Subject: entry-level floor robot

Hello,

We sell household appliances online. We want a first floor robot for people in flats with hard floors and thin rugs: a round robot vacuum with two side brushes and a mop pad that wipes behind it. We expect to sell 100,000 a year. Our shop price leaves US$25 ex works, without carton and adapter.

It must go under furniture 90 mm off the floor and through a 320 mm gap, and weigh no more than 1.8 kg empty. It should travel at 0.15 m/s or more, cross edges 3 mm high, and reach dust along the skirting board. We will advertise 30 W and 700 Pa of suction. It needs room for 0.15 litre of dust, up to 100 g, and at least 50 minutes on a charge. It should recharge overnight from the adapter that we stock: 19 V DC, 0.6 A, plug 5.5 x 2.1 mm.

Returns cost us more than anything else. Robots come back because water has leaked, because hair has jammed them, or because they refuse to drive onto a very dark rug. They must still stop at stairs. Owners should empty the dust without tools and without turning the robot over. With the dust container out, a 12 mm test finger must not reach the fan.

Each robot travels by parcel post in its own carton, which has to survive a drop of 0.8 m on any face. We would like worn parts to be replaceable with a screwdriver, so that we can post a spare instead of taking the robot back.

Please send us your proposal for the design.

# The design

**What the floor asks of it**

At the limits, the robot weighs 1.8 kg and carries 0.1 kg of dust: 1.9 x 9.81 = 18.6 N. If the drive wheels carried all of it, each would take 9.3 N. Climbing a 3 mm edge on a 65 mm wheel puts that load 13.6 mm behind the edge, which takes 9.3 x 0.0136 = 0.13 N m per wheel. This sizes the drive.

The 90 mm furniture gap leads to a body 80 mm high, and the 320 mm passage to one 280 mm across.

**Two brushes and a narrow mouth**

A driven roller under the body picks up more from carpet. But a 40 mm roller would leave the dust bin 30 mm of its 54 mm height above it, needs a further geared motor, and winds up hair. On hard floors the two side brushes can do the gathering. They turn inward and feed a mouth 53 x 11 mm, with a rubber scraper behind it. The brush axes lie 79.5 mm off the middle and the tips reach 71 mm, so the bristles sweep to 150 mm each side, 10 mm past the body.

Each brush has a 0.9 W motor and 26.7:1 of gearing (9:48, 12:60). It turns at about 150 rpm with 0.04 N m, or 0.6 N at the tips. The hub pushes over a bead on a hexagonal post, so the owner can pull it off to free hair. Brushes can also travel loose in the carton, which keeps the bristles straight.

**Where the big things go**

The bin lifts out upward through a lid. A drawer at the rear would need the place of the fan and battery. The bin stands ahead of the wheel motors, and the axle lies 38 mm behind the body's centre. One caster in front carries the rest.

The fan lies behind the bin with its axis level, so its inlet faces the bin's outlet across a foam ring. Its casing is 62 mm tall in the 64 mm between floor and deck. That settles the impeller at 48 mm; 60 mm with the same air space round it would need 74 mm. At 14,700 rpm the tip runs at 37 m/s. The density of air times the speed squared is 1,640 Pa, and a small fan should turn some 0.43 of that into pressure: 700 Pa. Six spokes across the inlet leave openings of 6.8 mm.

Three 18650 cells lie in a triangle at the rear, in a box 38.5 mm deep. A flat row, 57 mm deep, would run through the rear wall.

**Wheels that keep their grip**

A 1.8 W brushed motor turns at 6,500 rpm, so it gives 2.6 mN m. Three spur stages (12:48, 12:48, 12:72) make 96:1. At about 70% efficiency, 0.17 N m reaches the axle, against the 0.13 needed. A worm at about half efficiency would give 0.13 and leave no margin. At the pack's 11.1 V the wheel turns at 62 rpm, which is 0.21 m/s.

The whole gearcase swings on a 4 mm pin, 48 mm behind the axle. Its 4.7 degrees give the wheel 4 mm of drop, enough to follow the far side of a 3 mm edge. On a level floor the wheel arch rests on the axle boss, so the mouth keeps its height. The spring is therefore kept just below the estimated 5 N that each wheel carries; a stronger one would lift the body.

**A wet pad without a tank**

A tank with a pump or wick would keep the pad wet for longer, but adds seals, cost and the leaks that cause returns. The owner wets the pad by hand instead. A plate screwed on rigidly could take load off the tyres. This one floats on four snap hooks, 1.5 mm down and 3 mm up, under two light springs. The pad should bear with about 1.5 N, which is to be tested.

**Stairs, dark rugs and furniture**

Three infrared sensors look down, one in front and one at each side. A very dark rug returns as little light as a stairwell. A software setting would be hard to find and check without a display or radio, so each window has a sliding shutter instead. When shut, a polished trough in it leads the lamp's light to the receiver.

The bumper covers 158 degrees and moves 4 mm. Two sprung paddles push it out, and a flag on each enters a light beam after 2.6 degrees.

**Materials and moulds**

At 100,000 a year, injection moulding suits the body: posts, bays and hooks come out in one shot. ABS serves for chassis and shell, with walls of 2 mm. Faces where the two mould halves shut against each other lean by 3 degrees. The top shell needs two slides, for the vents and for switch and jack.

Acetal and nylon gears alternate, so that like does not rub on like. The motor pinions are brass. One compound gear serves in both wheel and brush drives, four to a robot. Axles and caster stem are headed from steel wire.

Motors, cells, bushes, switches and filter pack are bought. The small machine screws on motors and axles have locking patches, against vibration and parcel handling.

**Leads, assembly and repair**

The main board lies over the caster, between the brush drives. Leads from the rear run forward outside the bin bay, with slack at the swinging wheel modules. The jack has the only four-way plug, so 19 V cannot reach another socket. Its leads and the switch's are long enough to plug in with the shell held 150 mm up.

Wheel modules, brush drives and fan are built on the bench. The wheel modules enter the chassis from below; brush drives, fan, duct, paddles and board go in from above. Bin, lid, bumper and top shell follow, then six screws. The bumper rim, mouth plate, battery, mop and brushes go on from below.

For repair, the battery lies behind two screws under the mop. Each wheel module also has two, and its lead unplugs at the module.

**Check against the brief**

- Height 90 mm: met, 80.4 at the button.
- Gap 320 mm: met, 280 across the body and about 301 over the soft bristles. Turning round needs 282 + 38 = 320 mm, so there it must back out.
- Mass 1.8 kg: 1.56 by estimate; to be weighed.
- Speed: met by calculation, 0.21 m/s.
- 3 mm edge: torque suffices; grip and caster to be tested.
- Skirting board: met, 10 mm past the side.
- Thin rugs: pick-up without a driven roller is to be tested, with the mop taken off, as it would wet them.
- 30 W: rated motor outputs add up to 15.4 W, about 28 W drawn at 55% efficiency, which is 2 W short; to be tested. Could you advertise the measured figure? A thirstier motor would shorten the run.
- 700 Pa: to be tested.
- Dust: room met, about 0.19 litre below the filter. Only some 0.07 litre of it lies below the inlet flap, so suction with a nearly full bin is to be tested.
- Running time: 2.5 Ah / 1.4 A = 107 minutes in light running, and 2.5 Ah / 2.5 A = 60 with every motor at its rated load; to be tested before release. Cells of 1.5 Ah have the same size and a lower price, but would last only some 36 minutes at rated load, which misses the 50.
- Overnight charge: the charger gives 0.5 A, which the 0.6 A adapter can feed through the 5.5 x 2.1 mm jack: 2.5 Ah / 0.5 A = 5 hours, and the current tapers off at the end; to be tested before release. At 0.3 A it would take 8.3 hours and the taper, too slow for an 8-hour night.
- Leaks: there is no tank to leak, but drips from the wet pad could enter by the hook slots in the belly; to be tested.
- Hair: no driven roller, and brushes that pull off; to be tested.
- Dark rugs: to be tested.
- Stairs: to be tested with the shutters open; missed where a shutter is shut, and in reverse, where only the limit on its track keeps the robot off them. Time-of-flight sensors, which measure distance instead of brightness, must replace lamps, receivers and shutters, on five-way plugs, so that the jack keeps the only four-way one; they cost more. Their windows have to be worked out, as the boards lie 10 mm above the panes, and such a sensor must sit close to its pane, or its own light comes back. So has the room for the wider plugs on the main board. For reversing, two more sensors must look down, one behind each wheel, as a slanting edge can meet either wheel first; they need places beside the pad.
- Emptying: met, from above and by hand.
- Test finger: met, 6.8 mm openings, with the blades 6.1 mm behind the guard's face.
- Parcel drop: not shown, as the carton and its cushions have yet to be designed; to be tested with them.
- Spares by screwdriver: met for the battery; brushes and mop need no tool. To be tested for the wheel modules, whose leads must reach out far enough to unplug, and for the scraper, as its plate also hangs on two hooks with square barbs. Open for the caster: its clip lies under the main board, so it needs a stem that comes out from below.
- US$25: not costed; quotes for parts, moulds and assembly must be added up before release. Brushed motors, the shared gear, the missing roller and the hand-wetted pad serve it.

The weak spots follow from my own choices, and those at stairs stay open. The pad dries during a run. A shut shutter blinds that sensor to stairs too. Nothing looks down behind when the robot reverses, and no switch senses that a wheel has dropped. In reverse, such a switch would act only once the wheels are over the edge. The robot instead backs up only along the track it has just driven, as counted by its wheel encoders, and forgets that track whenever it wakes, as its sensors are off while it sleeps, and when all three lose the floor, as they do when it is lifted. A shut shutter hides the lift as well; the effect of wheel slip is to be tested.

**Open points**

The model that follows still lacks:

- Cliff sensing without shutters, and two sensors that look down behind: no release until the robot stops at stairs both ways.
- A caster that can be changed from below.

design.py (build123d, millimetres) builds the pieces and their assembly, and ends with product, the parts list, where each made piece names the folder of its shop programs. Its other words: bodies: what moves as one, the first standing still; joins: how the copies of a body hold; joints: a tree, each at 0 in the pose drawn; after: joints that move first; holds_by: the pair that keeps a setting, or hand, or load; lifted: off the floor for this move; flexible: thin and springy; stops: copies that meet at the end of a range; couples: gears, screws, belts and cables; followers: pushed along until they touch; rolls: how it runs on the floor; springs: their two ends; cables: drawn only; order: each copy with the way it comes from, and how far; show: about six seconds of the product at work; comes_out: pulls right out; along: threaded on before the wire is fixed; limbs: a latch, tab or flap that bends as part of its piece; yearly: how many are made in a year; spec: the ratings, loads, sizes and flows of such a product; drives: what moves each axis; tools: tool points with their payload. Part 1 of 3:

FILE: design.py
"""Round robot vacuum with two side brushes and a mop pad. The front is toward -y, the robot's left toward +x."""
import functools
from math import acos, atan2, cos, degrees, hypot, pi, radians, sin, sqrt, tan

from build123d import *


ADD, CUT, KEEP = Mode.ADD, Mode.SUBTRACT, Mode.INTERSECT
SIDES = (1, -1)  # left, right


def step(start, length, angle):
    return start[0] + length * cos(radians(angle)), start[1] + length * sin(radians(angle))


def pair(*points):
    """The points on the left side, and their mirror images on the right."""
    return [(s * x, y) for x, y in points for s in SIDES]


# Mouldings
DRAFT, RIB_DRAFT, LAND = 1, 0.6, 2.8
SHUT_DRAFT = 3  # of edges along which cavity and core shut on each other
WALL, THIN = 2, 1.6
GATE_FLAT = 0.5  # further room between a gate and the piece beside it
COVE, THIN_COVE = 1, 0.8  # inside corners, half the wall
BOSS_D, PILOT, CLEAR = 5.7, 2, 2.9  # for 2.6 screws
SMALL_PILOT, SMALL_CLEAR = 1.7, 2.5  # for 2.2 screws
HOOK_W, HOOK_T, BARB = 6.6, 1.3, 0.9

# Body
BODY_R, FLAT_R, NOSE_R, LEDGE_R, DECK_R = 140, 132, 120.5, 129, 128
BELLY, LEDGE_Z, SEAM_Z, HEIGHT = 12, 17, 19, 80  # heights
FLOOR, FRAME_Z, DECK_Z = BELLY + WALL, BELLY + 2 * WALL, HEIGHT - WALL
SHOULDER_Y, CHEEK_Y, CROWN_R = -16, -28.5, 9
TOWER_D, TOWER_BORE, SEAT_Z, SOCKET_Z, TOWER_Z = 9.6, 6.3, 61, 63, 68
FRONT_TOWER, SIDE_TOWER = (63.5, -95), (124.5, 42)
REAR_TOWER = (52, 116)
TOWERS = pair(FRONT_TOWER, SIDE_TOWER, REAR_TOWER)
POCKET, POCKET_W, POCKET_L, POCKET_Z = (36.5, -97.5), 17, 22, 22
EJECTOR_MARKS = pair((50.5, -91), (62, -40))
NICHE_X, NICHE_Y, NICHE_W, NICHE_Z, SWITCH_Z, JACK_Z = 134.5, -3, 18, 26, 56, 35
VENTS, VENT_PITCH, VENT_W, VENT_H, VENT_Z = 15, 5, 2.4, 12, 62

# Bumper
BUMPER_R, BUMPER_WALL, BUMPER_END, BUMPER_TRAVEL = 141, 1.8, 11, 4
BUMPER_Z, LIP_Z, LIP_TOP, LIP_R, BUMPER_EDGE = 14, 75.2, 77.2, 124, 6  # lip and heights
RIM_Z, RIM_R, RIM_INNER_R, RIM_SHIFT = 13, 139, 134, 8
RIM_GATE_Y = GATE_FLAT - RIM_R  # a flat on which the gate stands 0.7 off the bumper
RIM_TOWERS = [(0, -132.5), *pair((125.3, -47.7))]
STRIP_Z, STRIP_H, STRIP_T, STRIP_ARC = 24, 8, 1, 152
PADDLE, PADDLE_Z, PADDLE_H, PADDLE_TIP_X, PADDLE_TIP_R = (42, -116.7), 28, 5, 74, 2.5
PADDLE_SPRING_X, PADDLE_SEAT_Y, PADDLE_SPRING_L, PADDLE_SPRING_D, PADDLE_WIRE = 53.5, -98.6, 15, 5, 0.45
BUMP_SENSOR, FLAG_GAP = (35.7, -97), 0.9  # the flag reaches the beam after 0.9, which is 2.6 degrees of the paddle
FRONT_GUIDE, SIDE_GUIDE, TONGUE_R, GUIDE_PLAY, SLOT_PLAY = (34.5, -125), (114, -62), 134, 0.3, 0.5

# Caster
CASTER_Y, BOWL_D, BOWL_Z, BOWL_FILLET = -81, 46, 28, 9.5
TRAIL, ROLLER_D, ROLLER_W, TURRET_D = 9, 22, 9.5, 26
STEM_D, STEM_Z, STEM_TOP, STEM_BOSS_Z, CLIP_Z = 4, 22.5, 41, 38, 38.3

# Cliff sensors: middle of the window, and the way that the shutter shuts
CLIFFS = [(1.5, -111.7, 0), (110, -19.5, 76), (-110, -19.5, 104)]
CLIFF_W, CLIFF_L, SHUTTER_L, CLIFF_SCREW = 9, 11, 12, 9
CLIFF_RIM_Z, CLIFF_BOARD_Z, CLIFF_LAMP, CLIFF_EYE, CLIFF_SOCKET = 25, 26.2, -4.2, 3, -12
BAFFLE_X, BAFFLE_T, PANE_Z = -1.05, 1.3, FLOOR + 1.2
TROUGH_W, TROUGH_DEPTH, FELT_L, FELT_W = 2, 2, 9, 2.5  # on the shutter's inner face

# Nozzle
MOUTH_Y, MOUTH, NOZZLE, FUNNEL = -29, (53, 11, 4.6), (81, 15, 5.5), (110, 20, 7.5)  # ovals: length, width, end radius
LIP_LOW, NOZZLE_Z, RAMP, NOZZLE_REAR = 6.5, 9.5, (-48, -41), -11.5
NOZZLE_HOOK, NOZZLE_CATCH_Z = (38, -54), 24
NOZZLE_SCREW = (30, -4)
NOZZLE_GATE = (NOZZLE_SCREW[0], NOZZLE_SCREW[1] + 5)  # at the end of the left ear
SCRAPER_Y, SCRAPER_L, SCRAPER_T, SCRAPER_LIP, SCRAPER_LUG_PITCH = -15.2, 104, 1.5, 0.5, 30.5

# Gears
MODULE, SHIFT, BACKLASH = 0.5, 0.3, 0.05
PINION_TEETH, GEAR_TEETH, AXLE_TEETH, BRUSH_PINION_TEETH, BRUSH_TEETH = 12, 48, 72, 9, 60
GEAR_W, PINION_W, SHAFT_D, PIN_D, HEX_AF = 3, 3.8, 2, 2, 5
KNURL = 0.02  # a knurl is drawn smooth, at the mean height of its teeth
BUSH_BORE, BUSH_D, BUSH_L, BUSH_SEAT = 6, 9, 6, 8.96  # ISO 2795; each bush is shut in between a shoulder and a gear or hub, so a light press holds it

# Wheel module. Points in its side view are (y, z)
WHEEL_D, TYRE_W, TYRE_X, TYRE_RIBS, RIB_H, HUB_D = 65, 16, 98, 30, 1.4, 57
AXLE = (38, WHEEL_D / 2)
ARCH_X, ARCH_R, ARCH_FRONT, ARCH_BULGE, ARCH_REAR = 96.3, 34.7, 115.2, 118.5, 113.8
CASE_X, CASE_SEAM, CASE_OUT, CASE_R, AXLE_BOSS_D = 72, 81, 90, 21, 13
ARCH_WINDOW, LINTEL_Z = (10, 71.5), AXLE[1] + AXLE_BOSS_D / 2 - 0.03
PLATE_SCREW, CASE_WINDOW, BOSS_WINDOW, CASE_EDGE = (79.5, 3), 30.5, 22, 1.2
PLATE_REAR_SCREW = (50.5, 90)
SECOND = step(AXLE, MODULE * (AXLE_TEETH + PINION_TEETH) / 2, 20)
FIRST = step(SECOND, MODULE * (GEAR_TEETH + PINION_TEETH) / 2, 0)
MOTOR = step(FIRST, MODULE * (GEAR_TEETH + PINION_TEETH) / 2, 120)
FIRST_X, SECOND_X, AXLE_GEAR_X, FIRST_L, SECOND_L = 74.2, 78.5, 82.7, 8, 9.7
AXLE_GEAR_W, AXLE_GEAR_WAIST, GEAR_HUB_D = 5, -2, 10
THRUST_X = AXLE_GEAR_X + AXLE_GEAR_W + 0.2  # face of the boss that keeps the gear and its gate 0.7 off the outer case
CASE_SCREWS = [(60, 21), (84, 54), (40, 56.5)]
PIVOT, PIVOT_D, PIVOT_X, PIVOT_L, DROP = (86, 27), 4, 58.3, 35, 4.7
COIL_R, COIL_WIRE, COIL_TURNS, COIL_PITCH, COIL_LEG, COIL_X = 4.25, 1.3, 4, 1.5, 15, 66.5
LEG_Z = PIVOT[1] - COIL_R - COIL_WIRE / 2
PEG_D = 5.2
PEG = (73, LEG_Z - PEG_D / 2)
AXLE_D, AXLE_X, AXLE_HEX_X, AXLE_END = 5.96, 68.5, 97, 105.5
GEAR_SEAT_D, GEAR_SEAT = 6.1, (6.5, 19)  # knurled
TYRE_BEAD = 0.6
WHEEL_MOTOR_D, WHEEL_MOTOR_L, MOTOR_HOLES, MOTOR_TURN, MOTOR_TABS = 24.4, 30.8, 17, 30, 18  # size 370
MOTOR_THREAD, FAN_THREAD, MOTOR_SCREW_L = 2, 3, 4  # the depth to which a screw may enter the motors, and the screws' length
MOTOR_SEAT = 2.4  # wall under the screws of wheel and brush motors, which then enter by 1.6
ENCODER_GAP, ENCODER_T = 1.5, 1
ENCODER_X, ENCODER_R, ENCODER_FINS, CAP_X, ENCODER_SOCKET = CASE_X - WHEEL_MOTOR_L - ENCODER_GAP, 8.5, 8, 31.4, -19.5

# Side brushes
BRUSH, RECESS_D, BRUSH_HUB_D, TUFTS, TUFT_R, TUFT_Z, TUFT_D = (79.5, -69.5), 49, 28, 6, 71, 9, 3.4
BRUSH_TURN, RECESS_CHAMFER = {1: 47.5, -1: 8}, 1.5
TUFT_DIP = 17  # straight bristles would end 9 under the floor, which so presses them
IDLER_Y = MODULE * (BRUSH_TEETH + PINION_TEETH) / 2
BRUSH_MOTOR_Y = IDLER_Y + MODULE * (GEAR_TEETH + BRUSH_PINION_TEETH) / 2
TRAY_Z, BRUSH_GEAR_Z, TRAY_TOP, BRUSH_EAR, POST_Z, POST_BEAD_R = 21, 23.2, 31.5, (21, 19), 8.5, 2.65
BRUSH_MOTOR_D, BRUSH_MOTOR_L = 32, 19.5  # size 500

# Bin, bay and lid
BIN_X, BIN_FRONT, BIN_REAR, BIN_TOP, BIN_WALL, BIN_FLANGE, BIN_CORNER = 54, -43, 22, 70, 1.5, 1.5, 6
BIN_STEP_Y, CHIMNEY_Z, PARTITION_Y, OUTLET_D = -36.5, 36, 11, 23
FILTER_Z, FILTER_TOP, FRAME_T, FRAME_INSET, PLEATS, PAPER_T, MESH_T, SEAL_T = 60, 65.2, 1.3, 2.6, 40, 0.3, 0.2, 2
FRAME_GATE_Y = PARTITION_Y - GATE_FLAT
BIN_CLIP_X, BIN_CLIP_Y, BIN_CLIP_Z, GASKET_T, COVER_Z, BEAD_H = 57.5, -10.5, 57, 2, 71.35, 0.7
CLIP_W, CLIP_T, CLIP_TAB, CLIP_OPEN, SCOOP_W, SCOOP_DEPTH = 14, 1.5, 6, 4, 22, 4
BAY_X, BAY_FRONT, BAY_REAR, BAY_WALL = 59.1, -44.4, 23.2, 2.5
HINGE_Y, HINGE_Z, LID_X, LID_FRONT, LID_OPEN, TRUNNION_D = 27, 76.2, 62.5, -48.2, 94, 3
TAIL_X, TAIL_L, TAIL_STOP_Y, TAIL_STOP_Z = 58.9, 16, 25.2, 63.5
LATCH_W, LATCH_Y, LATCH_Z, LATCH_OPEN, DISH_L, DISH_Z = 16, -53, 61, 8, 12, 73.2
DISH_REAR = LATCH_Y - 0.3
GUIDE_X, GUIDE_Y = 69.3, -14

# Fan. Its own z points forward from the back of the scroll
FAN_Y, FAN_Z, IMPELLER_D, BLADES, SCROLL_R, SCROLL_CENTRE, SCROLL_H, SCROLL_WALL = 46.5, 47, 48, 9, 29.75, (-3.4, -1.25), 13.5, 1.4
SCROLL_MOUTH, SCROLL_SCREWS, SPIGOT_D, SPIGOT_H, FAN_GASKET_T = 33.8, [step(SCROLL_CENTRE, 33, a) for a in (42, 138, 225)], 34, 21.2, 5
FAN_POST, FAN_POST_Z, FAN_POST_TOP, GROMMET_H = (21, 56), 31.2, 36.6, 6
FAN_MOTOR_D, FAN_MOTOR_L, FAN_HOLES, FAN_SHAFT_D = 27.7, 32.6, 16, 2.3  # size 365
FAN_FOOT_Y, FAN_FOOT_Z = 73, FAN_Z - FAN_MOTOR_D / 2 - 2.6
GUARD_BARS, GUARD_T, GUARD_H = 3, 1.3, 5.5
RISER_X, RISER_Y, DUCT_WALL, DUCT_Z, DUCT_INNER_X, WELL_X, WELL_Y = (SCROLL_MOUTH + 0.1, 58.2), (31.5, 47.4), 1.5, 66.5, 20, 41, 103

# Battery and boards
BOX_X, BOX_FRONT, BOX_REAR, BOX_Z, HATCH_SCREW = 35, 85, 123.5, 51, (41.5, 106)
CELL_D, PACK_L = 18.9, 68  # three 18650 cells in a sleeve
BOX_Y = (BOX_FRONT + BOX_REAR) / 2
BOX_VENT_PITCH, BOX_TOP, PLUG_Z = 13, BOX_Z + 1.8, 44
PACK_SOCKET = (-BOX_VENT_PITCH, BOX_Y - BOX_VENT_PITCH)  # 16 from the side wall, so that two fingers pinch the plug
BOARD_T, BOARD_X, BOARD_FRONT, BOARD_REAR, BOARD_Z = 1.6, 52, -110, -50, 48
BOARD_POSTS = pair((31, -77), (22, -54.5))
BUTTON_Y, BUTTON_D, BUTTON_TRAVEL, BUTTON_PLAY, TACT_H = -96, 12, 0.3, 0.5, 5
SOCKET_X, PIN_PITCH, POWER_PITCH = 47.5, 2, 2.5  # JST PH, and XH for pack, switch and fan
SOCKETS = {"left wheel": (SOCKET_X, -59), "left brush": (SOCKET_X, -71.5), "left cliff": (SOCKET_X, -81), "switch": (SOCKET_X, -90.5), "jack": (SOCKET_X, -101),
           "right wheel": (-SOCKET_X, -59), "right brush": (-SOCKET_X, -71.5), "right cliff": (-SOCKET_X, -81), "fan": (-SOCKET_X, -90), "battery": (-SOCKET_X, -100),
           "front cliff": (-12, -105.5)}

# Mop
PAD_FRONT, PAD_NECK, PAD_STEP, PAD_X, PAD_CORNER_Y, PAD_REAR = -9, 66, 54.5, 85.5, 120, 136
PILE_T, GROUND_T, BACKING_T, BINDING_T, BINDING_W, TAPE_T = 2, 2, 1, 0.8, 3, 0.8  # the pile as the floor presses it
ROW_PITCH, ROW_DEPTH, LOOP_PITCH, LOOP_DEPTH, LOOP_GAP, LOOP_SLOPE = 3.2, 0.38, 2.8, 0.3, 0.55, 21
PAD_TOP = PILE_T + GROUND_T + BACKING_T
MOP_Z = PAD_TOP + 2 * TAPE_T
MOP_HOOKS, MOP_CATCH_Z, TAPES = [(65, 10), (64, 109)], 19, (20, 100)
MOP_RISE, MOP_SAG, MOP_FLOOR = 3, 1.5, MOP_Z + 1.8  # the plate floats on its hooks
MOP_SPRING, MOP_SPRING_D, MOP_WIRE, MOP_SPRING_L = (14.5, 68), 5.5, 0.35, 18


# ---------------------------------------------------------------- sketches and features

def disc(d, x=0, y=0):
    return discs(d, [(x, y)])


def discs(d, points):
    with BuildSketch() as sketch:
        with Locations(*points):
            Circle(d / 2)
    return sketch.sketch


def ring(outer, inner, x=0, y=0):
    return disc(outer, x, y) - disc(inner, x, y)


def rect(x0, x1, y0, y1, r=0):
    return poly([(x0, y0), (x1, y0), (x1, y1), (x0, y1)], r)


def poly(points, r=0):
    """A polygon with corner radius r; a third number gives one corner its own."""
    turn = sum(a[0] * b[1] - b[0] * a[1] for a, b in zip(points, points[1:] + points[:1]))
    with BuildSketch() as sketch:
        Polygon(*[p[:2] for p in (points if turn > 0 else points[::-1])], align=None)
        for p in points:
            if radius := p[2] if len(p) > 2 else r:
                fillet(sketch.vertices().sort_by_distance((p[0], p[1], 0))[0], radius)
    return sketch.sketch


def both(points):
    """A whole symmetric outline from its left half."""
    return points + [(-p[0], *p[1:]) for p in points[::-1]]


def belt(*circles):
    """The outline of a belt round circles (x, y, r), given anticlockwise."""
    normal = [degrees(atan2(b[1] - a[1], b[0] - a[0]) - acos((a[2] - b[2]) / hypot(b[0] - a[0], b[1] - a[1]))) for a, b in zip(circles, circles[1:] + circles[:1])]
    with BuildSketch() as sketch:
        with BuildLine():
            for k, (a, b) in enumerate(zip(circles, circles[1:] + circles[:1])):
                wrap = (normal[k] - normal[k - 1]) % 360
                ThreePointArc(*(step(a, a[2], normal[k] - wrap * part) for part in (1, 0.5, 0)))
                Line(step(a, a[2], normal[k]), step(b, b[2], normal[k]))
        make_face()
    return sketch.sketch


def oval(size, grow=0):
    """An oval of four arcs about the suction mouth."""
    a, b, r = size[0] / 2 + grow, size[1] / 2 + grow, size[2] + grow
    big = ((a - r) ** 2 + b * b - r * r) / (2 * (b - r))
    x, y = step((a - r, 0), r, degrees(atan2(big - b, a - r)))
    with BuildSketch() as sketch:
        with BuildLine():
            for s in SIDES:
                ThreePointArc((s * x, -s * y), (s * a, 0), (s * x, s * y))
                ThreePointArc((s * x, s * y), (0, s * b), (-s * x, s * y))
        make_face()
    return Pos(0, MOUTH_Y) * sketch.sketch


def hexagon(across):
    with BuildSketch() as sketch:
        RegularPolygon(across / 2, 6, major_radius=False)
    return sketch.sketch


def grown(sketch, by, corners=Kind.ARC):
    with BuildSketch() as result:
        add(sketch)
        offset(amount=by, kind=corners)
    return result.sketch


def placed(sketch, places):
    return Sketch([face for place in places for face in (place * sketch).faces()])


def around(sketch, count, start=0):
    return placed(sketch, [Rot(0, 0, start + 360 * k / count) for k in range(count)])


def sided(sketch):
    """A sketch on the left side, and its mirror image."""
    return placed(sketch, [Location(), Rot(0, 180, 0)])


def prism(sketch, z0, z1, draft=0):
    """The sketch at height z0, drawn up or down to z1, and narrower there by the draft."""
    way = Vector(0, 0, 1 if z1 > z0 else -1)
    with BuildPart():
        solids = extrude(Pos(0, 0, z0) * sketch, amount=abs(z1 - z0), dir=way, mode=Mode.PRIVATE).solids()
    if draft:
        walls = lambda solid: [face for face in solid.faces() if abs(face.normal_at().Z) < 0.5]
        solids = [solid.draft(walls(solid), Plane((0, 0, z0), z_dir=way), draft) for solid in solids]
    return Part(solids)


def rise(sketch, z0, z1, draft=0, mode=ADD):
    add(prism(sketch, z0, z1, draft).solids(), mode=mode)


def sink(sketch, z0, z1, draft=0):
    rise(sketch, z0, z1, draft, CUT)


def slant(height, draft=SHUT_DRAFT):
    return height * tan(radians(draft))


def corners(shape, way):
    """The sharp edges of a shape: its outside corners for way 1, its inside corners for -1."""
    sides = {}
    for face in shape.faces():
        for edge in face.edges():
            if edge.length > 0.001:
                sides.setdefault(edge, []).append((face.normal_at(edge @ 0.5), edge % 0.5))
    return ShapeList(edge for edge, ((normal, along), *other) in sides.items() if other and way * normal.cross(other[0][0]).dot(along) > 0.3)


def rounded(shape, way, r, where=lambda point: True):
    """The shape with those of its outside or inside corners rounded whose middles lie where it says."""
    solid = shape.solid()
    return solid.fillet(r, [edge for edge in corners(solid, way) if where(edge @ 0.5)])


def at_height(z):
    return lambda point: abs(point.Z - z) < 0.001


def tub(sketch, z0, z1, draft, r):
    """A prism whose edges at z1 are rounded."""
    return [rounded(solid, 1, r, at_height(z1)) for solid in prism(sketch, z0, z1, draft).solids()]


def along_x(sketch, x0, x1, draft=0):
    """A sketch in (y, z), drawn out along x."""
    return Plane.YZ * prism(sketch, x0, x1, draft)


def along_y(sketch, y0, y1):
    """A sketch in (x, z), drawn out along y."""
    return Plane.XZ * prism(sketch, -y0, -y1)


def turned(sketch):
    """A half section in (r, z), revolved about z."""
    with BuildPart() as part:
        revolve(Plane.XZ * sketch, Axis.Z)
    return part.part


def dome(r, z0, z1, edge, draft=DRAFT):
    """A drafted drum with a round edge at z1."""
    return turned(poly([(0, z0), (r, z0), (r - abs(z1 - z0) * tan(radians(draft)), z1, edge), (0, z1)]))


def with_mirror(shape):
    return [*shape.solids(), *shape.mirror(Plane.YZ).solids()]


def teeth(count, shift):
    """Involute teeth, 20 degrees; one tooth lies on +x."""
    pitch = MODULE * count / 2
    base, tip, root = pitch * cos(radians(20)), pitch + MODULE * (1 + shift), pitch - MODULE * (1.25 - shift)
    involute = lambda r: sqrt(max(r * r / base ** 2 - 1, 0)) - acos(min(base / r, 1))
    half = lambda r: degrees((pi / 2 + 2 * shift * tan(radians(20))) / count - BACKLASH / (2 * pitch) + involute(pitch) - involute(r))
    flank = lambda r, side, n=0: step((0, 0), r, 360 * n / count + side * half(r))
    with BuildLine() as tooth:
        ThreePointArc(flank(root, -1), flank((root + tip) / 2, -1), flank(tip, -1))
        Line(flank(tip, -1), flank(tip, 1))
        ThreePointArc(flank(tip, 1), flank((root + tip) / 2, 1), flank(root, 1))
        Line(flank(root, 1), flank(root, -1, 1))
    return Sketch([Face(Wire([edge.rotate(Axis.Z, 360 * k / count) for k in range(count) for edge in tooth.edges()]))])


def meshed(centre, count, turn, other, other_count):
    """The turn of the gear at other, so that its teeth fall into the gaps of the gear at centre."""
    way = degrees(atan2(other[1] - centre[1], other[0] - centre[0]))
    return way + 180 - (180 - count * (way - turn)) / other_count


def hook(root, catch, ramp=0, width=HOOK_W, thick=HOOK_T, tab=0):
    """A tapered snap hook that stands on x = 0 with its barb toward +x, and the window through which the mould forms the barb. With a ramp under the barb, a pull lets it go; a tab beyond it is for the thumb."""
    lean = (catch - root) * tan(radians(RIB_DRAFT))
    heel = catch - 0.2 * ramp
    tip = heel + ramp
    end = tip + 2.8 + tab
    blade = prism(rect(-5, 2, -width / 2, width / 2), root, end + 0.2, SHUT_DRAFT)
    window = blade & along_y(poly([(-lean, root), (3, root), (3, tip), (BARB, tip), (0, heel)]), -width, width)
    nose = [(0, tip + 2.8), (-0.1, end)] if tab else [(-0.3, end)]
    side = poly([(-thick, root), (-lean, root), (0, heel), (BARB, tip), (BARB, tip + 0.5), *nose, (slant(end - root, RIB_DRAFT) - thick, end)])
    return blade & along_y(side, -width, width), window


def add_hooks(places, arm, window):
    add([place * window for place in places], mode=CUT)
    add([place * arm for place in places])


NOZZLE_HOOK_PLACES = [Pos(x, y) * Rot(0, 0, -90) for x, y in pair(NOZZLE_HOOK)]
MOP_HOOK_PLACES = [Pos(x, y) * Rot(0, 0, 180 if x > 0 else 0) for x, y in pair(*MOP_HOOKS)]
COVER_HOOK_PLACES = [Pos(x, y) * Rot(0, 0, 180 if x > 0 else 0) * Rot(180, 0, 0) for x, y in pair((BIN_CLIP_X, BIN_CLIP_Y))]
CLIFF_PLACES = [Pos(x, y) * Rot(0, 0, turn) for x, y, turn in CLIFFS]


def pilot_holes(points, mouth, end, d=PILOT):
    """Drafted holes for tapping screws."""
    sink(discs(d + 0.1, points), mouth, end, RIB_DRAFT)


def bore(d, points, mouth, end, length=LAND):
    """A bore that fits on a land at its far end, and is drafted from there to its mouth."""
    land = end + (length if mouth > end else -length)
    hole = turned(poly([(0, mouth), (d / 2 + abs(land - mouth) * tan(radians(RIB_DRAFT)), mouth), (d / 2, land), (d / 2, end), (0, end)]))
    add([Pos(*point) * hole for point in points], mode=CUT)


def bore_towers(points, mouth, top):
    """Deep screw holes from below, and sockets for the bosses of the piece above."""
    sink(discs(TOWER_BORE, points), mouth, SEAT_Z, RIB_DRAFT)
    sink(discs(BOSS_D + 0.4, points), top, SOCKET_Z, RIB_DRAFT)
    sink(discs(CLEAR, points), SEAT_Z, SOCKET_Z)


def hang_bosses(points, roof):
    rise(discs(BOSS_D, points), roof + 0.5, SOCKET_Z, RIB_DRAFT)
    pilot_holes(points, SOCKET_Z, roof - 0.5)


# ---------------------------------------------------------------- chassis

def nozzle_outline():
    plate = poly(both([(36.5, CASTER_Y, 1), (57.6, -32, 14), (54.5, NOZZLE_REAR, 1.5)]))
    return plate - disc(BOWL_D + 3, 0, CASTER_Y)


def nozzle_ears():
    x, y = NOZZLE_SCREW
    return sided(poly([(x - 5, NOZZLE_REAR - 1), (x + 5, NOZZLE_REAR - 1), (x + 5, y + 5, 4.5), (x - 5, y + 5, 4.5)]))


def wheel_plate_outline():
    """The part inboard of x = 69.5 lies under the mop."""
    x, y = PLATE_SCREW
    return poly([(69.5, 7), (x - 6, 7), (x - 6, y - 6, 5.8), (x + 6, y - 6, 5.8), (x + 6, 7), (ARCH_X, 7), (ARCH_X, 98.5, 2), (76, 98.5), (76, 103, 2), (55.5, 103, 2),
                 (55.5, 96), (45, 96, 2), (45, 81), (28, 81, 2), (28, 49.5, 2), (65, 49.5), (65, 29, 2), (69.5, 29)])


def hatch_outline():
    x, y = HATCH_SCREW
    return poly(both([(BOX_X + 2, BOX_FRONT - 2, 2), (BOX_X + 2, y - 5), (x + 4.5, y - 5, 4), (x + 4.5, y + 5, 4), (BOX_X + 2, y + 5), (BOX_X + 2, BOX_REAR + 2, 2)]))


def arch_plan(grow):
    y0, y1 = AXLE[0] - 40, AXLE[0] + 40
    with BuildSketch() as sketch:
        with BuildLine():
            Polyline((ARCH_REAR + grow, y1), (ARCH_X - 1.2 * grow, y1), (ARCH_X - 1.2 * grow, y0), (ARCH_FRONT + grow, y0))
            ThreePointArc((ARCH_FRONT + grow, y0), (ARCH_BULGE + grow, AXLE[0]), (ARCH_REAR + grow, y1))
        make_face()
    return sketch.sketch


def arch_side(grow):
    (y, z), r = AXLE, ARCH_R + grow
    return along_x(belt((y - r + 1, -25, 2), (y + r - 1, -25, 2), (y, z, r)), CASE_OUT, BODY_R)


def arch_body(grow, foot):
    """The wheel arch's outside, or the room in it."""
    return rounded(arch_side(grow) & prism(arch_plan(grow), foot, HEIGHT, RIB_DRAFT), 1, COVE + grow, lambda point: point.Z > foot + 1)


def arch_window():
    """The axle's way through the arch's inner wall: a wedge of the cavity, which shuts on the core before that wall.."""
    return prism(rect(ARCH_X - 1.2 * WALL - slant(LINTEL_Z - FLOOR), ARCH_X + 4, *ARCH_WINDOW), FLOOR, LINTEL_Z, SHUT_DRAFT)


def footing(shape, z, r, plan):
    """The fillet in which a shape stands on a floor at height z, as far as the floor's plan goes."""
    floor = prism(rect(-BODY_R, BODY_R, -BODY_R, BODY_R), z, z - 1)
    return (rounded(floor + shape, -1, r, at_height(z)) & prism(plan, z, z + r)).solids()


def bay_plan(grow):
    return rect(-BAY_X - grow, BAY_X + grow, BAY_FRONT - grow, BAY_REAR + grow, BIN_CORNER + grow)


@functools.cache
def make_chassis():
    brushes, tower_tops = pair(BRUSH), {FRONT_TOWER: LIP_Z - 0.5, SIDE_TOWER: TOWER_Z, REAR_TOWER: TOWER_Z}
    plate_screws = pair(PLATE_SCREW, PLATE_REAR_SCREW, NOZZLE_SCREW, HATCH_SCREW)
    brush_bosses = pair(*((BRUSH[0] + s * BRUSH_EAR[0], BRUSH[1] + BRUSH_EAR[1]) for s in SIDES))
    pan = turned(poly([(0, BELLY), (FLAT_R, BELLY), (BODY_R, SEAM_Z - 1), (BODY_R, SEAM_Z), (0, SEAM_Z)]))
    within = turned(poly([(0, BELLY + 1), (FLAT_R, BELLY + 1), (BODY_R - 2.25, SEAM_Z - 1.7), (BODY_R - 3.3, HEIGHT), (0, HEIGHT)]))
    rear = lambda inset: poly(both([(116 - inset, -27 + inset), (128.5 - inset, SHOULDER_Y - 1 + inset), (150, SHOULDER_Y + 1 + inset), (150, 150)]), 2)
    with BuildPart() as chassis:
        # Pan: bevelled behind, stepped in front where the bumper runs
        add(pan & prism(rear(0), SEAM_Z, BELLY, DRAFT))
        rise(disc(2 * NOSE_R), SEAM_Z, BELLY, DRAFT)
        rise(disc(2 * LEDGE_R) - poly(both([(35, -140), (32, -100)])) - discs(22, [(x, y + BUMPER_TRAVEL) for x, y in RIM_TOWERS[1:]]), SEAM_Z, LEDGE_Z)
        # Tongues that run between the bumper's ribs and the pads of its rim
        tongues = rect(FRONT_GUIDE[0] - 3, FRONT_GUIDE[0] + 6, -140, FRONT_GUIDE[1] + 2.5) + rect(108, 140, SIDE_GUIDE[1] - 4, SIDE_GUIDE[1] + BUMPER_TRAVEL + 3)
        rise(sided(tongues & disc(2 * TONGUE_R)), SEAM_Z, LEDGE_Z)
        rise(discs(RECESS_D + 2.6, brushes), SEAM_Z, LEDGE_Z - 2, DRAFT)
        rise(sided(rect(80, ARCH_X + 1.8, 85, 100.3, 4)), SEAM_Z - 0.5, BELLY, DRAFT)
        add(turned(poly([(0, FLOOR), (FLAT_R - 0.7, FLOOR), (BODY_R - WALL, SEAM_Z), (0, SEAM_Z)])) & prism(rear(WALL), SEAM_Z, FLOOR, DRAFT), mode=CUT)
        sink(disc(2 * (NOSE_R - WALL)), SEAM_Z, FLOOR, DRAFT)
        rise(ring(2 * (BODY_R - WALL - 0.2), 2 * (BODY_R - 3.8)) & sided(rect(20, 32, 100, 150) + rect(100, 150, 52, 62) + rect(100, 150, 12, 24)), LEDGE_Z + 0.2, SEAM_Z + 2)

        # Backing of the recesses in the underside
        nozzle_backing, hatch_backing = grown(nozzle_outline() + nozzle_ears(), WALL), grown(hatch_outline(), WALL)
        rise(nozzle_backing, FLOOR, FRAME_Z)
        add([solid & within for solid in prism(sided(grown(wheel_plate_outline(), WALL)), FLOOR, FRAME_Z).solids()])
        rise(hatch_backing, FLOOR, FRAME_Z)
        rise(discs(RECESS_D + 2 * WALL, brushes) & disc(2 * NOSE_R - WALL), FLOOR, SEAM_Z, DRAFT)
        bowl = Pos(0, CASTER_Y) * dome(BOWL_D / 2 + WALL, FLOOR, BOWL_Z + WALL, BOWL_FILLET + WALL)
        add(bowl)
        rise(disc(8, 0, CASTER_Y), BOWL_Z, STEM_BOSS_Z, DRAFT)
        pocket = lambda grow: sided(rect(POCKET[0] - POCKET_W / 2 - grow, POCKET[0] + POCKET_W / 2 + grow, POCKET[1] - POCKET_L / 2 - grow, POCKET[1] + POCKET_L / 2 + grow, 8 + grow))
        pockets = tub(pocket(THIN), FLOOR, POCKET_Z + THIN, DRAFT, THIN_COVE + THIN)
        add(pockets)
        # Wheel arches, each joined to a screw tower
        tower = prism(disc(TOWER_D, *SIDE_TOWER), FLOOR, TOWER_Z, RIB_DRAFT)
        web = prism(rect(ARCH_BULGE - WALL, SIDE_TOWER[0], SIDE_TOWER[1] - 4.6, SIDE_TOWER[1] + 4.6), FLOOR, TOWER_Z - 0.5, RIB_DRAFT)
        arch = rounded(arch_body(WALL, FLOOR) + web, -1, COVE, lambda point: point.Z < SOCKET_Z) + tower
        add(with_mirror(arch & within))

        # Battery box, bin bay with notches for the fan and the lid's tails, the lid's pillars and stops, and cable guides
        box = tub(rect(-BOX_X - 1.8, BOX_X + 1.8, BOX_FRONT - 1.8, BOX_REAR + 1.8, 3), FLOOR, BOX_TOP, RIB_DRAFT, THIN_COVE + 1.6)
        add(box)
        bay = prism(bay_plan(BAY_WALL), FLOOR, HINGE_Z, RIB_DRAFT) - prism(bay_plan(0.65), HINGE_Z, FLOOR, RIB_DRAFT)
        bay = bay.cut(*prism(sided(rect(TAIL_X - 2, LID_X + 2, HINGE_Y - 15.5, HINGE_Y + 3)), HINGE_Z, TAIL_STOP_Z, RIB_DRAFT).solids())
        bay -= along_y(belt((0, FAN_Z, SPIGOT_D / 2 + 2), (0, 140, SPIGOT_D / 2 + 4)), 10, 40)
        pillar = prism(rect(LID_X, LID_X + 3.5, HINGE_Y - 4.5, HINGE_Y + 4.5, 0.8), FLOOR, DECK_Z - 0.1, RIB_DRAFT)
        pillar -= along_x(belt((HINGE_Y, HINGE_Z, TRUNNION_D / 2 + 0.12), (HINGE_Y, 90, TRUNNION_D / 2 + 0.4)), 50, 80)
        bay += with_mirror(pillar + prism(rect(55, LID_X + 2, HINGE_Y - 4.4, TAIL_STOP_Y), FLOOR, TAIL_STOP_Z, RIB_DRAFT) - prism(bay_plan(1), FLOOR, HINGE_Z))
        guide = prism(rect(BAY_X + 0.8, GUIDE_X + 6.7, GUIDE_Y - 1.3, GUIDE_Y + 1.3), FLOOR, DECK_Z - 3.4, RIB_DRAFT)
        bay += with_mirror(guide - along_y(belt((GUIDE_X, 56, 3), (GUIDE_X, 90, 3.4)), GUIDE_Y - 5, GUIDE_Y + 5))
        bay = rounded(bay, -1, COVE, lambda point: point.Z < FAN_Z and (point.Y < 0 or point.Y > TAIL_STOP_Y - 1 and abs(point.X) > BAY_X))
        add(bay)
        rise(sided(rect(39.2, 40.8, 4, BAY_REAR + 1)), FLOOR, FRAME_Z)
        # Two ribs press the bin against the fan's gasket, and their ramps lead it there
        ramp = along_x(poly([(BIN_FRONT + 0.6, 56.5), (-30, 56.5), (-30, 69), (BAY_FRONT - 1.8, 69)]), 30, 50)
        add(with_mirror(prism(rect(38.9, 41.1, BAY_FRONT - 1.6, BIN_FRONT + 0.55), FRAME_Z, 67, RIB_DRAFT) - ramp))
        # A cross locates the foot of the exhaust duct
        cross = rect(-9.6, 9.6, -0.7, 0.7) + rect(-0.7, 0.7, -5.6, 5.6)
        rise(Pos(sum(RISER_X) / 2, sum(RISER_Y) / 2) * cross, FLOOR, FRAME_Z + 0.5)

        # Screw towers, posts and seats
        towers = [solid for point in (FRONT_TOWER, REAR_TOWER) for solid in prism(discs(TOWER_D, pair(point)), FLOOR, tower_tops[point], RIB_DRAFT).solids()]
        add([solid & within for solid in towers])
        rise(discs(BOSS_D, plate_screws), FLOOR, FLOOR + 9, RIB_DRAFT)
        brush_posts, board_posts = prism(discs(BOSS_D, brush_bosses), FLOOR, TRAY_TOP, RIB_DRAFT), prism(discs(BOSS_D + 0.6, BOARD_POSTS), FRAME_Z, BOARD_Z, RIB_DRAFT)
        add([brush_posts, board_posts])
        rise(rect(-0.9, 0.9, CASTER_Y - 19, CASTER_Y - 11), BOWL_Z - 2, BOARD_Z, RIB_DRAFT)
        rise(discs(BOSS_D, pair(FAN_POST)), FLOOR, FAN_POST_TOP, RIB_DRAFT)
        rise(placed(around(rect(2, 5.5, -0.8, 0.8), 4, 45), [Pos(*point) for point in pair(FAN_POST)]), FLOOR, FAN_POST_Z, RIB_DRAFT)
        fan_seat = prism(disc(11.5, 0, FAN_FOOT_Y), FLOOR, FAN_FOOT_Z, RIB_DRAFT)
        add(fan_seat)
        rise(sided(rect(BRUSH[0] - 8, BRUSH[0] + 8, BRUSH[1] + BRUSH_MOTOR_Y + 2, BRUSH[1] + BRUSH_MOTOR_Y + 3.5)), FLOOR, TRAY_Z, RIB_DRAFT)
        rise(discs(6.4, pair(PADDLE)), SEAM_Z, PADDLE_Z, RIB_DRAFT)
        rise(discs(4.8, pair(PADDLE)), PADDLE_Z, PADDLE_Z + PADDLE_H + 0.3, RIB_DRAFT)
        seat = prism(rect(-4.5, 4.5, -5.4, 1.6, 1.5), FLOOR, PADDLE_Z + 6, RIB_DRAFT) - prism(rect(-3.1, 3.1, -4, 0.04, 0.5), PADDLE_Z + 6, FLOOR, RIB_DRAFT)
        seat -= along_y(belt((0, PADDLE_Z + PADDLE_H / 2, PADDLE_SPRING_D / 2 + 0.2), (0, 50, PADDLE_SPRING_D / 2 + 0.5)), -7, -3)
        add(with_mirror(Pos(PADDLE_SPRING_X, PADDLE_SEAT_Y) * seat))
        # The paddles' rests, 1 degree beyond where the bumper holds them
        rise(sided(rect(PADDLE[0] + 1.3, PADDLE_SPRING_X - 3.6, PADDLE_SEAT_Y - 2.7, PADDLE_SEAT_Y - 0.7)), FLOOR, PADDLE_Z + 4, RIB_DRAFT)
        spring_cups = prism(discs(MOP_SPRING_D + 1.2 + 2 * THIN, pair(MOP_SPRING)), FLOOR, MOP_FLOOR + MOP_SPRING_L + THIN, RIB_DRAFT)
        add(spring_cups)
        catch = rect(0.15, 1.85, -HOOK_W / 2, HOOK_W / 2)
        rise(placed(catch, NOZZLE_HOOK_PLACES), FRAME_Z, NOZZLE_CATCH_Z, RIB_DRAFT)
        rise(placed(catch, MOP_HOOK_PLACES), FLOOR, MOP_CATCH_Z, RIB_DRAFT)
        cliff_walls = prism(placed(rect(-19.3, 7.9, -7.3, 7.3, 2), CLIFF_PLACES), FLOOR, CLIFF_RIM_Z, RIB_DRAFT)
        add(cliff_walls)
        rise(placed(disc(5.2, CLIFF_SCREW), CLIFF_PLACES), FLOOR, CLIFF_RIM_Z, RIB_DRAFT)

        # Fillets at the feet of walls, towers and posts, on the floor and on the backings
        floor = (disc(2 * NOSE_R - WALL) + rear(WALL / 2)) & disc(2 * FLAT_R + 2)
        add(footing([bay, bowl, *towers], FLOOR, COVE, floor))
        add(footing([*with_mirror(arch), *pockets, brush_posts, fan_seat, spring_cups], FLOOR, THIN_COVE, floor))
        add(footing(cliff_walls, FLOOR, THIN_COVE, floor))
        add(footing([bay, bowl, board_posts], FRAME_Z, COVE, nozzle_backing) + footing(box, FRAME_Z, THIN_COVE, hatch_backing))

        # Recesses and openings
        sink(grown(nozzle_outline() + nozzle_ears(), 0.2), BELLY, FLOOR)
        sink(Pos(*NOZZLE_GATE) * rect(-1.5, 1.5, -1, 0.2 + GATE_FLAT, 0.4), BELLY, FLOOR)  # room for the nozzle plate's gate
        sink(oval(NOZZLE, 0.4), FLOOR, FRAME_Z)
        sink(sided(grown(wheel_plate_outline(), 0.2)), BELLY, FLOOR)
        sink(sided(poly([(71, 8.5), (ARCH_X - 2.4, 8.5), (ARCH_X - 2.4, 93), (90, 97), (74.5, 97), (74.5, 101.5), (57, 101.5), (57, 79.5), (29.5, 79.5), (29.5, 51), (66.5, 51), (66.5, 30.5), (71, 30.5)])), FLOOR, FRAME_Z + 0.5)
        add(with_mirror(arch_body(0, BELLY)), mode=CUT)
        add(with_mirror(arch_window()), mode=CUT)
        sink(grown(hatch_outline(), 0.2), BELLY, FLOOR)
        add(tub(rect(-BOX_X, BOX_X, BOX_FRONT, BOX_REAR, 1.4), FLOOR, BOX_Z, RIB_DRAFT, THIN_COVE), mode=CUT)
        sink(placed(rect(-4, 4, -3, 3, 2), [Pos(k * BOX_VENT_PITCH, BOX_Y + s * BOX_VENT_PITCH) for k in range(-2, 3) for s in SIDES]), BOX_Z, BOX_TOP)
        sink(Pos(*PACK_SOCKET) * rect(-5, 5, -3.1, 3.1), BOX_Z, BOX_TOP)
        sink(disc(8.3, 0, FAN_FOOT_Y), BELLY, FAN_FOOT_Z - THIN, RIB_DRAFT)
        sink(discs(RECESS_D, brushes), BELLY, LEDGE_Z, DRAFT)
        sink(discs(RECESS_D + 2 * RECESS_CHAMFER, brushes), BELLY, BELLY + RECESS_CHAMFER + 0.3, 45)
        sink(discs(MOP_SPRING_D + 1.2, pair(MOP_SPRING)), BELLY, MOP_FLOOR + MOP_SPRING_L, RIB_DRAFT)
        sink(discs(12.3, brushes), LEDGE_Z, SEAM_Z)
        add(Pos(0, CASTER_Y) * dome(BOWL_D / 2, BELLY, BOWL_Z, BOWL_FILLET), mode=CUT)
        bore(STEM_D + 0.15, [(0, CASTER_Y)], STEM_BOSS_Z, BOWL_Z)
        add(tub(pocket(0), BELLY, POCKET_Z, DRAFT, THIN_COVE), mode=CUT)
        sink(pocket(0.6), BELLY, BELLY + 0.9, 45)
        sink(discs(4, EJECTOR_MARKS), BELLY, BELLY + 0.2)
        sink(placed(rect(-2.4, 0.15, -HOOK_W / 2 - 0.2, HOOK_W / 2 + 0.2), NOZZLE_HOOK_PLACES), FLOOR, FRAME_Z)
        for (x, y), play in zip(MOP_HOOKS, (0, 0.4)):  # the mop trails on the rear ends of its front slots
            sink(sided(rect(x - 0.15, x + 2.4, y - HOOK_W / 2 - 0.4, y + HOOK_W / 2 + play)), BELLY, FLOOR)

        # Cliff sensors: pocket, shutter slot, and the shallow track at its ends
        sink(placed(rect(-17.9, 6.5, -5.85, 5.85, 0.6), CLIFF_PLACES), CLIFF_RIM_Z, FLOOR, RIB_DRAFT)
        sink(placed(rect(-CLIFF_L / 2 - SHUTTER_L, CLIFF_L / 2, -CLIFF_W / 2, CLIFF_W / 2), CLIFF_PLACES), BELLY, FLOOR)
        sink(placed(poly([(-22.5, -4.9), (12.5, -4.9, 2.5), (12.5, 4.9, 2.5), (-22.5, 4.9)]), CLIFF_PLACES), BELLY, BELLY + 0.9)
        sink(placed(rect(SHUTTER_X[0], SHUTTER_X[1], -5.6, 5.6), CLIFF_PLACES), BELLY, BELLY + 0.9)
        sink(placed(rect(SHUTTER_X[1], BAFFLE_X + 2, -5.73, 5.73), CLIFF_PLACES), BELLY, FLOOR)
        rise(placed(disc(4, CLIFF_SCREW), CLIFF_PLACES), BELLY + 0.9, BELLY + 0.3)
        # A black baffle parts lamp and eye, down to the face of the window
        rise(placed(rect(BAFFLE_X - BAFFLE_T / 2, BAFFLE_X + BAFFLE_T / 2, -6.3, 6.3), CLIFF_PLACES), PANE_Z, CLIFF_RIM_Z, RIB_DRAFT)
        pilot_holes([step((x, y), CLIFF_SCREW, turn) for x, y, turn in CLIFFS], CLIFF_RIM_Z, BELLY, SMALL_PILOT)

        # Screw holes
        for point, top in tower_tops.items():
            bore_towers(pair(point), BELLY, top)
        pilot_holes(plate_screws, FLOOR, FLOOR + 9)
        pilot_holes(brush_bosses, TRAY_TOP, FLOOR + 1)
        sink(discs(3, pair(FAN_POST)), BELLY, FAN_POST_TOP - 12, RIB_DRAFT)
        pilot_holes(pair(FAN_POST), FAN_POST_TOP, FAN_POST_TOP - 12)
        sink(discs(3.2, BOARD_POSTS), FLOOR, BOARD_Z - 10, RIB_DRAFT)
        pilot_holes(BOARD_POSTS, BOARD_Z, BOARD_Z - 10)
        pilot_holes(pair(PADDLE), PADDLE_Z + PADDLE_H + 0.3, SEAM_Z, SMALL_PILOT)
    return chassis.part


def make_nozzle_plate():
    side = lambda lift: along_x(poly([(-90, BELLY + lift), (RAMP[0] + lift / 3, BELLY + lift, 0 if lift else WALL), (RAMP[1] + lift / 3, LIP_LOW + lift), (10, LIP_LOW + lift), (10, 20), (-90, 20)]), -70, 70)
    floor = LIP_LOW + 1.8
    with BuildPart() as plate:
        add(prism(nozzle_outline(), FLOOR, LIP_LOW, DRAFT) & side(0))
        room = prism(poly(both([(48.5, RAMP[0] + 1, 1), (55.8, -31.6, 12), (52.9, NOZZLE_REAR - 1.6)])), FLOOR, LIP_LOW, DRAFT) & side(1.8)
        add(rounded(room, 1, THIN_COVE, lambda point: at_height(floor)(point) and RAMP[1] + 1 < point.Y < SCRAPER_Y), mode=CUT)  # the rear corner stays square for the scraper's head
        # Funnel round the bin's nozzle
        outside, inside = (loft([Pos(0, 0, LIP_LOW + 1.2 * grow) * oval(FUNNEL, grow), Pos(0, 0, NOZZLE_Z + 0.5 + 1.4 * grow) * oval(NOZZLE, 0.3 + grow)], mode=Mode.PRIVATE) for grow in (1.2, 0))
        add(rounded(outside + prism(oval(FUNNEL, 2), floor, floor - 1), -1, THIN_COVE) & prism(rect(-56, 56, -50, 0), floor - 0.2, FLOOR))
        add(inside, mode=CUT)
        sink(oval(NOZZLE, 0.3), NOZZLE_Z + 0.5, FLOOR)
        sink(rect(-SCRAPER_L / 2 - 0.2, SCRAPER_L / 2 + 0.2, SCRAPER_Y - SCRAPER_T / 2 - 0.05, SCRAPER_Y + SCRAPER_T / 2 + 0.05), LIP_LOW, floor)
        rise(placed(rect(-4.5, 4.5, SCRAPER_Y + SCRAPER_T / 2 + 0.05, NOZZLE_REAR - 0.8), [Pos(k * SCRAPER_LUG_PITCH, 0) for k in (-1, 0, 1)]), LIP_LOW, LIP_LOW - 1.5)
        rise(nozzle_ears(), FLOOR, BELLY)
        sink(discs(CLEAR, pair(NOZZLE_SCREW)), BELLY, FLOOR)
        add_hooks(NOZZLE_HOOK_PLACES, *hook(BELLY, NOZZLE_CATCH_Z))
    return plate.part


def scraper_section():
    """A blade whose thin lip trails on the floor; its T head lies between the nozzle plate and the chassis."""
    return both([(SCRAPER_LIP / 2, 0), (SCRAPER_LIP / 2, LIP_LOW - 3), (SCRAPER_T / 2, LIP_LOW - 1.5), (SCRAPER_T / 2, LIP_LOW + 1.8), (1.7, LIP_LOW + 1.8), (1.7, LIP_LOW + 3.3), (SCRAPER_T / 2, LIP_LOW + 3.3), (SCRAPER_T / 2, FLOOR)])


def make_scraper():
    with BuildPart() as scraper:
        extrude(Plane.YZ * poly(scraper_section()), amount=SCRAPER_L / 2, both=True)
    return scraper.part


def make_battery_hatch():
    with BuildPart() as hatch:
        rise(hatch_outline(), FLOOR, BELLY)
        sink(discs(CLEAR, pair(HATCH_SCREW)), BELLY, FLOOR)
        rise(sided(rect(19.3, 20.7, BOX_Y - 2.2, BOX_Y + 2.2)), FLOOR, FLOOR + 2.5)
    return hatch.part


def battery_pad_outline():
    return rect(-28, 28, -8, 8, 2)


def make_battery_pad():
    with BuildPart() as pad:
        extrude(battery_pad_outline(), amount=3)
    return pad.part


# ---------------------------------------------------------------- top shell, lid and button

def shell_room():
    """The room under the top shell."""
    room = dome(BODY_R - WALL, SEAM_Z, DECK_Z, CROWN_R - WALL) & prism(rect(-150, 150, SHOULDER_Y + WALL, 150), SEAM_Z, HEIGHT, RIB_DRAFT)
    room = rounded(room, 1, COVE, lambda point: point.Z > SEAM_Z + 1)
    room += dome(DECK_R - WALL + 0.5, SEAM_Z, DECK_Z, 0.5, RIB_DRAFT)
    return room - prism(rect(NICHE_X - WALL - 0.6, 150, SHOULDER_Y - 4, NICHE_Y + NICHE_W / 2 + WALL + 0.6, 2), HEIGHT, NICHE_Z - WALL, RIB_DRAFT)


def shell_front():
    """What the bumper takes the place of; the cheeks' edges lean as the bumper's ends do."""
    return prism(rect(-180, 180, -180, CHEEK_Y + slant(DECK_Z - BELLY)), BELLY, DECK_Z, SHUT_DRAFT)


def panel_place(z):
    """On the face of the niche, looking out."""
    return Pos(NICHE_X + (HEIGHT - z) * tan(radians(RIB_DRAFT)), NICHE_Y, z) * Rot(0, 90 - RIB_DRAFT, 0)

def dish_plan(grow, rear):
    return poly(both([(LATCH_W / 2 + 1 + grow, LATCH_Y - DISH_L - grow, 5 + grow), (LATCH_W / 2 + 1 + grow, rear)]))


def make_top_shell():
    with BuildPart() as shell:
        add(dome(BODY_R, SEAM_Z, HEIGHT, CROWN_R) & prism(rect(-150, 150, SHOULDER_Y, 150), SEAM_Z, HEIGHT + 1, RIB_DRAFT))
        add(dome(DECK_R + 0.5, SEAM_Z, HEIGHT, 1.2, RIB_DRAFT))
        fillet([edge for edge in corners(shell.part, -1) if (edge @ 0.5).Z < DECK_Z], COVE)
        add(shell_room(), mode=CUT)
        add(shell_front(), mode=CUT)
        sink(rect(NICHE_X, 150, NICHE_Y - NICHE_W / 2, NICHE_Y + NICHE_W / 2, 1), HEIGHT, NICHE_Z, RIB_DRAFT)
        add([along_x(rect(NICHE_Y - 6.4, NICHE_Y + 6.4, SWITCH_Z - 9.6, SWITCH_Z + 9.6), 130, 137), along_x(disc(8.2, NICHE_Y, JACK_Z), 130, 137)], mode=CUT)  # rocker cut-out, M8 jack
        vent = belt((0, VENT_Z - VENT_H / 2, VENT_W / 2), (0, VENT_Z + VENT_H / 2, VENT_W / 2))
        add(along_y(placed(vent, [Pos((k - (VENTS - 1) / 2) * VENT_PITCH, 0) for k in range(VENTS)]), 125, 145).solids(), mode=CUT)
        rise(sided(rect(74.4, 75.6, -80, 100)), DECK_Z, DECK_Z - 3)
        rise(rect(-75, DUCT_INNER_X - 1, 79.4, 80.6) + rect(RISER_X[1] + 1, 75, 79.4, 80.6) + rect(-75, 75, -78.6, -77.4), DECK_Z, DECK_Z - 3)
        # The lid's opening, and a finger dish whose floor is the catch of the latch
        rise(dish_plan(WALL, DISH_REAR), DECK_Z, DISH_Z, SHUT_DRAFT)
        sink(dish_plan(0, LID_FRONT + 2), HEIGHT, DISH_Z + 1.8, RIB_DRAFT)
        sink(lid_plan(0.3) + Pos(0, 0.5) * lid_plan(0.3), DECK_Z, HEIGHT)
        rise(disc(BUTTON_D + 3.4, 0, BUTTON_Y), DECK_Z, DECK_Z - 4, DRAFT)
        sink(disc(BUTTON_D + 0.5, 0, BUTTON_Y), HEIGHT, DECK_Z - 4, RIB_DRAFT)
        hang_bosses(TOWERS, DECK_Z)
        fillet([edge for edge in corners(shell.part, -1) if edge.is_closed and at_height(DECK_Z)(edge @ 0.5)], THIN_COVE)
    return shell.part


def lid_plan(grow):
    return poly(both([(LID_X + grow, LID_FRONT - grow, 7 + grow), (LID_X + grow, HINGE_Y + HEIGHT - HINGE_Z + grow)]))


def latch_side():
    """A U spring; the barb on its free leg catches under the finger dish."""
    y0, y1, barb = LATCH_Y, LID_FRONT + 1.3, DISH_Z - 0.3
    return poly([(y1 + 0.1, DECK_Z), (y1 - 0.1, LATCH_Z, 2.2), (y0 + 1.3, LATCH_Z, 2.2), (y0 + 0.3, barb - 3), (y0 - 1.4, barb - 0.5), (y0 - 1.4, barb), (y0, barb), (y0 + 0.1, HEIGHT), (y0 + 1.2, HEIGHT),
                 (y0 + 1.35, barb - 1.5), (y0 + 2.4, LATCH_Z + 1.2, 1), (LID_FRONT - 0.25, LATCH_Z + 1.2, 1), (LID_FRONT - 0.05, DECK_Z)])


def latch_blade():
    return prism(rect(-LATCH_W / 2, LATCH_W / 2, LATCH_Y - 4, LID_FRONT + 4), HEIGHT, LATCH_Z - 1, SHUT_DRAFT)


def make_lid():
    r = HEIGHT - HINGE_Z
    side = lambda wall: along_x(poly([(-60, HINGE_Z - 1), (HINGE_Y + r - wall, HINGE_Z - 1), (HINGE_Y + r - wall, HEIGHT - wall, r - wall), (-60, HEIGHT - wall)]), -70, 70)
    with BuildPart() as lid:
        add(prism(lid_plan(0), HINGE_Z, HEIGHT, DRAFT) & side(0))
        add(prism(lid_plan(-THIN), HINGE_Z, HEIGHT, DRAFT) & side(1.8), mode=CUT)
        rise(sided(rect(29.4, 30.6, LID_FRONT + 1, BAY_REAR - 3)), DECK_Z + 0.5, HINGE_Z)
        knuckles = placed(rect(-0.8, 0.8, BAY_REAR - 12, 40), [Pos(s * x, 0) for x in (42, 47, 52, 57) for s in SIDES])
        add([rib & side(0.8) for rib in prism(knuckles, DECK_Z + 0.5, HINGE_Z).solids()])
        # Tails that swing down behind the bay and stop the open lid
        plan = rect(TAIL_X, LID_X - 0.1, HINGE_Y - 14, HINGE_Y + TAIL_L + 1)
        tail = along_x(Pos(HINGE_Y, HINGE_Z) * poly([(-13, 0), (-2, -5.1), (3, -5.1), (11.5, -1.5), (TAIL_L, -1.2), (TAIL_L, 1.4), (3, 1.4), (1, 2.5), (-13, 2.5)]), 50, 70)
        for end in (HEIGHT, HINGE_Z - 6):
            add(with_mirror(tail & prism(plan, HINGE_Z, end, DRAFT)))
        add(with_mirror(along_x(disc(TRUNNION_D, HINGE_Y, HINGE_Z), LID_X - THIN, LID_X + 3.5)))
        add(along_x(latch_side(), -LATCH_W, LATCH_W) & latch_blade())
    return lid.part


def make_button():
    foot = DECK_Z - 4 - BUTTON_PLAY
    with BuildPart() as button:
        add(dome(BUTTON_D / 2, foot - 1.2, HEIGHT + 0.4, 1, RIB_DRAFT))
        rise(disc(BUTTON_D + 3), foot, foot - 1.2)
        sink(disc(BUTTON_D - 3), foot - 1.2, HEIGHT - 1.4, DRAFT)
        rise(disc(3.8), HEIGHT - 1, BOARD_Z + BOARD_T + TACT_H, RIB_DRAFT)
    return button.part


# ---------------------------------------------------------------- bumper

def bumper_radius(z):
    return BUMPER_R - (z - BUMPER_Z) * tan(radians(RIB_DRAFT))


def bumper_sector(z0=BUMPER_Z, z1=HEIGHT, draft=SHUT_DRAFT):
    ends = [step((0, 0), 200, -BUMPER_END), step((0, 0), 60, -BUMPER_END)]
    return prism(poly(both([(ends[0][0], -200), *ends])), z0, z1, draft)


def make_bumper():
    x, y = FRONT_TOWER
    slot = BOSS_D / 2 + SLOT_PLAY
    with BuildPart() as bumper:
        add(dome(BUMPER_R, BUMPER_Z, LIP_TOP, BUMPER_EDGE, RIB_DRAFT))
        add(dome(BUMPER_R - BUMPER_WALL, BUMPER_Z, LIP_Z, BUMPER_EDGE - BUMPER_WALL, RIB_DRAFT), mode=CUT)
        sink(disc(2 * LIP_R), LIP_Z, LIP_TOP)
        add(bumper_sector(), mode=KEEP)
        # The lip runs under the deck; its ends are notched, so that they pass the shell's cheeks in a hit from the side
        sink(sided(poly([(110, CHEEK_Y - 6.6), (DECK_R + 0.4, CHEEK_Y - 6.6, 1), (DECK_R + 2.6, CHEEK_Y + 6), (110, CHEEK_Y + 6)])), LIP_Z, LIP_TOP)
        # Four ribs stand on the tongues of the chassis, and guide the bumper near the height at which it is hit
        ribs = rect(FRONT_GUIDE[0] - 1.1, FRONT_GUIDE[0] + 1.1, -145, FRONT_GUIDE[1]) + rect(SIDE_GUIDE[0], 135, SIDE_GUIDE[1] - 1.1, SIDE_GUIDE[1] + 1.1)
        inside = dome(BUMPER_R - 1, BUMPER_Z, LIP_TOP - 1, BUMPER_EDGE - 1, RIB_DRAFT)
        add([rib & inside for rib in prism(sided(ribs), LIP_Z + 0.5, SEAM_Z, RIB_DRAFT).solids()])
        # Slotted tabs round the front bosses of the top shell
        rise(sided(belt((x, y, 6.5), (x, y - 15, 7.2))), LIP_Z, LIP_TOP)
        sink(sided(belt((x, y - SLOT_PLAY, slot), (x, y - BUMPER_TRAVEL + SLOT_PLAY, slot))), LIP_Z, LIP_TOP)
        hang_bosses(RIM_TOWERS, LIP_Z - 0.3)
        fillet([edge for edge in corners(bumper.part, -1) if edge.length > 10], THIN_COVE)  # at the roots of ribs and bosses
    return bumper.part


def make_bumper_rim():
    with BuildPart() as rim:
        add(turned(poly([(0, RIM_Z), (RIM_R - 0.8, RIM_Z), (RIM_R, RIM_Z + 0.8), (RIM_R, RIM_Z + WALL), (0, RIM_Z + WALL)])))
        sink(disc(2 * RIM_INNER_R, 0, RIM_SHIFT) + sided(belt((*BRUSH, RECESS_D / 2 + 3), (BRUSH[0], BRUSH[1] - BUMPER_TRAVEL, RECESS_D / 2 + 3))), RIM_Z, RIM_Z + WALL)
        add(bumper_sector(RIM_Z, draft=RIB_DRAFT), mode=KEEP)
        sink(rect(-20, 20, -BUMPER_R, RIM_GATE_Y), RIM_Z, RIM_Z + WALL)
        rise(discs(TOWER_D + 0.2, RIM_TOWERS) & disc(2 * RIM_R - 3), RIM_Z, RIM_Z + WALL)
        rise(discs(TOWER_D, RIM_TOWERS), RIM_Z + WALL, TOWER_Z, RIB_DRAFT)
        # Pads under the tongues of the chassis keep the bumper from lifting
        pads = rect(FRONT_GUIDE[0] - 0.7, FRONT_GUIDE[0] + 0.7, FRONT_GUIDE[1] - 7, FRONT_GUIDE[1]) + rect(SIDE_GUIDE[0] + 1.5, SIDE_GUIDE[0] + 8, SIDE_GUIDE[1] - 0.7, SIDE_GUIDE[1] + 0.7)
        rise(sided(pads), RIM_Z + WALL, LEDGE_Z - GUIDE_PLAY)
        bore_towers(RIM_TOWERS, RIM_Z, TOWER_Z)
    return rim.part


STRIP_R = bumper_radius(STRIP_Z + STRIP_H / 2)


def make_buffer_strip():
    with BuildPart() as strip:
        section = Rot(0, 0, -90 - STRIP_ARC / 2) * (Plane.XZ * rect(STRIP_R, STRIP_R + STRIP_T, 0, STRIP_H))
        revolve(section, Axis.Z, STRIP_ARC)
    return strip.part
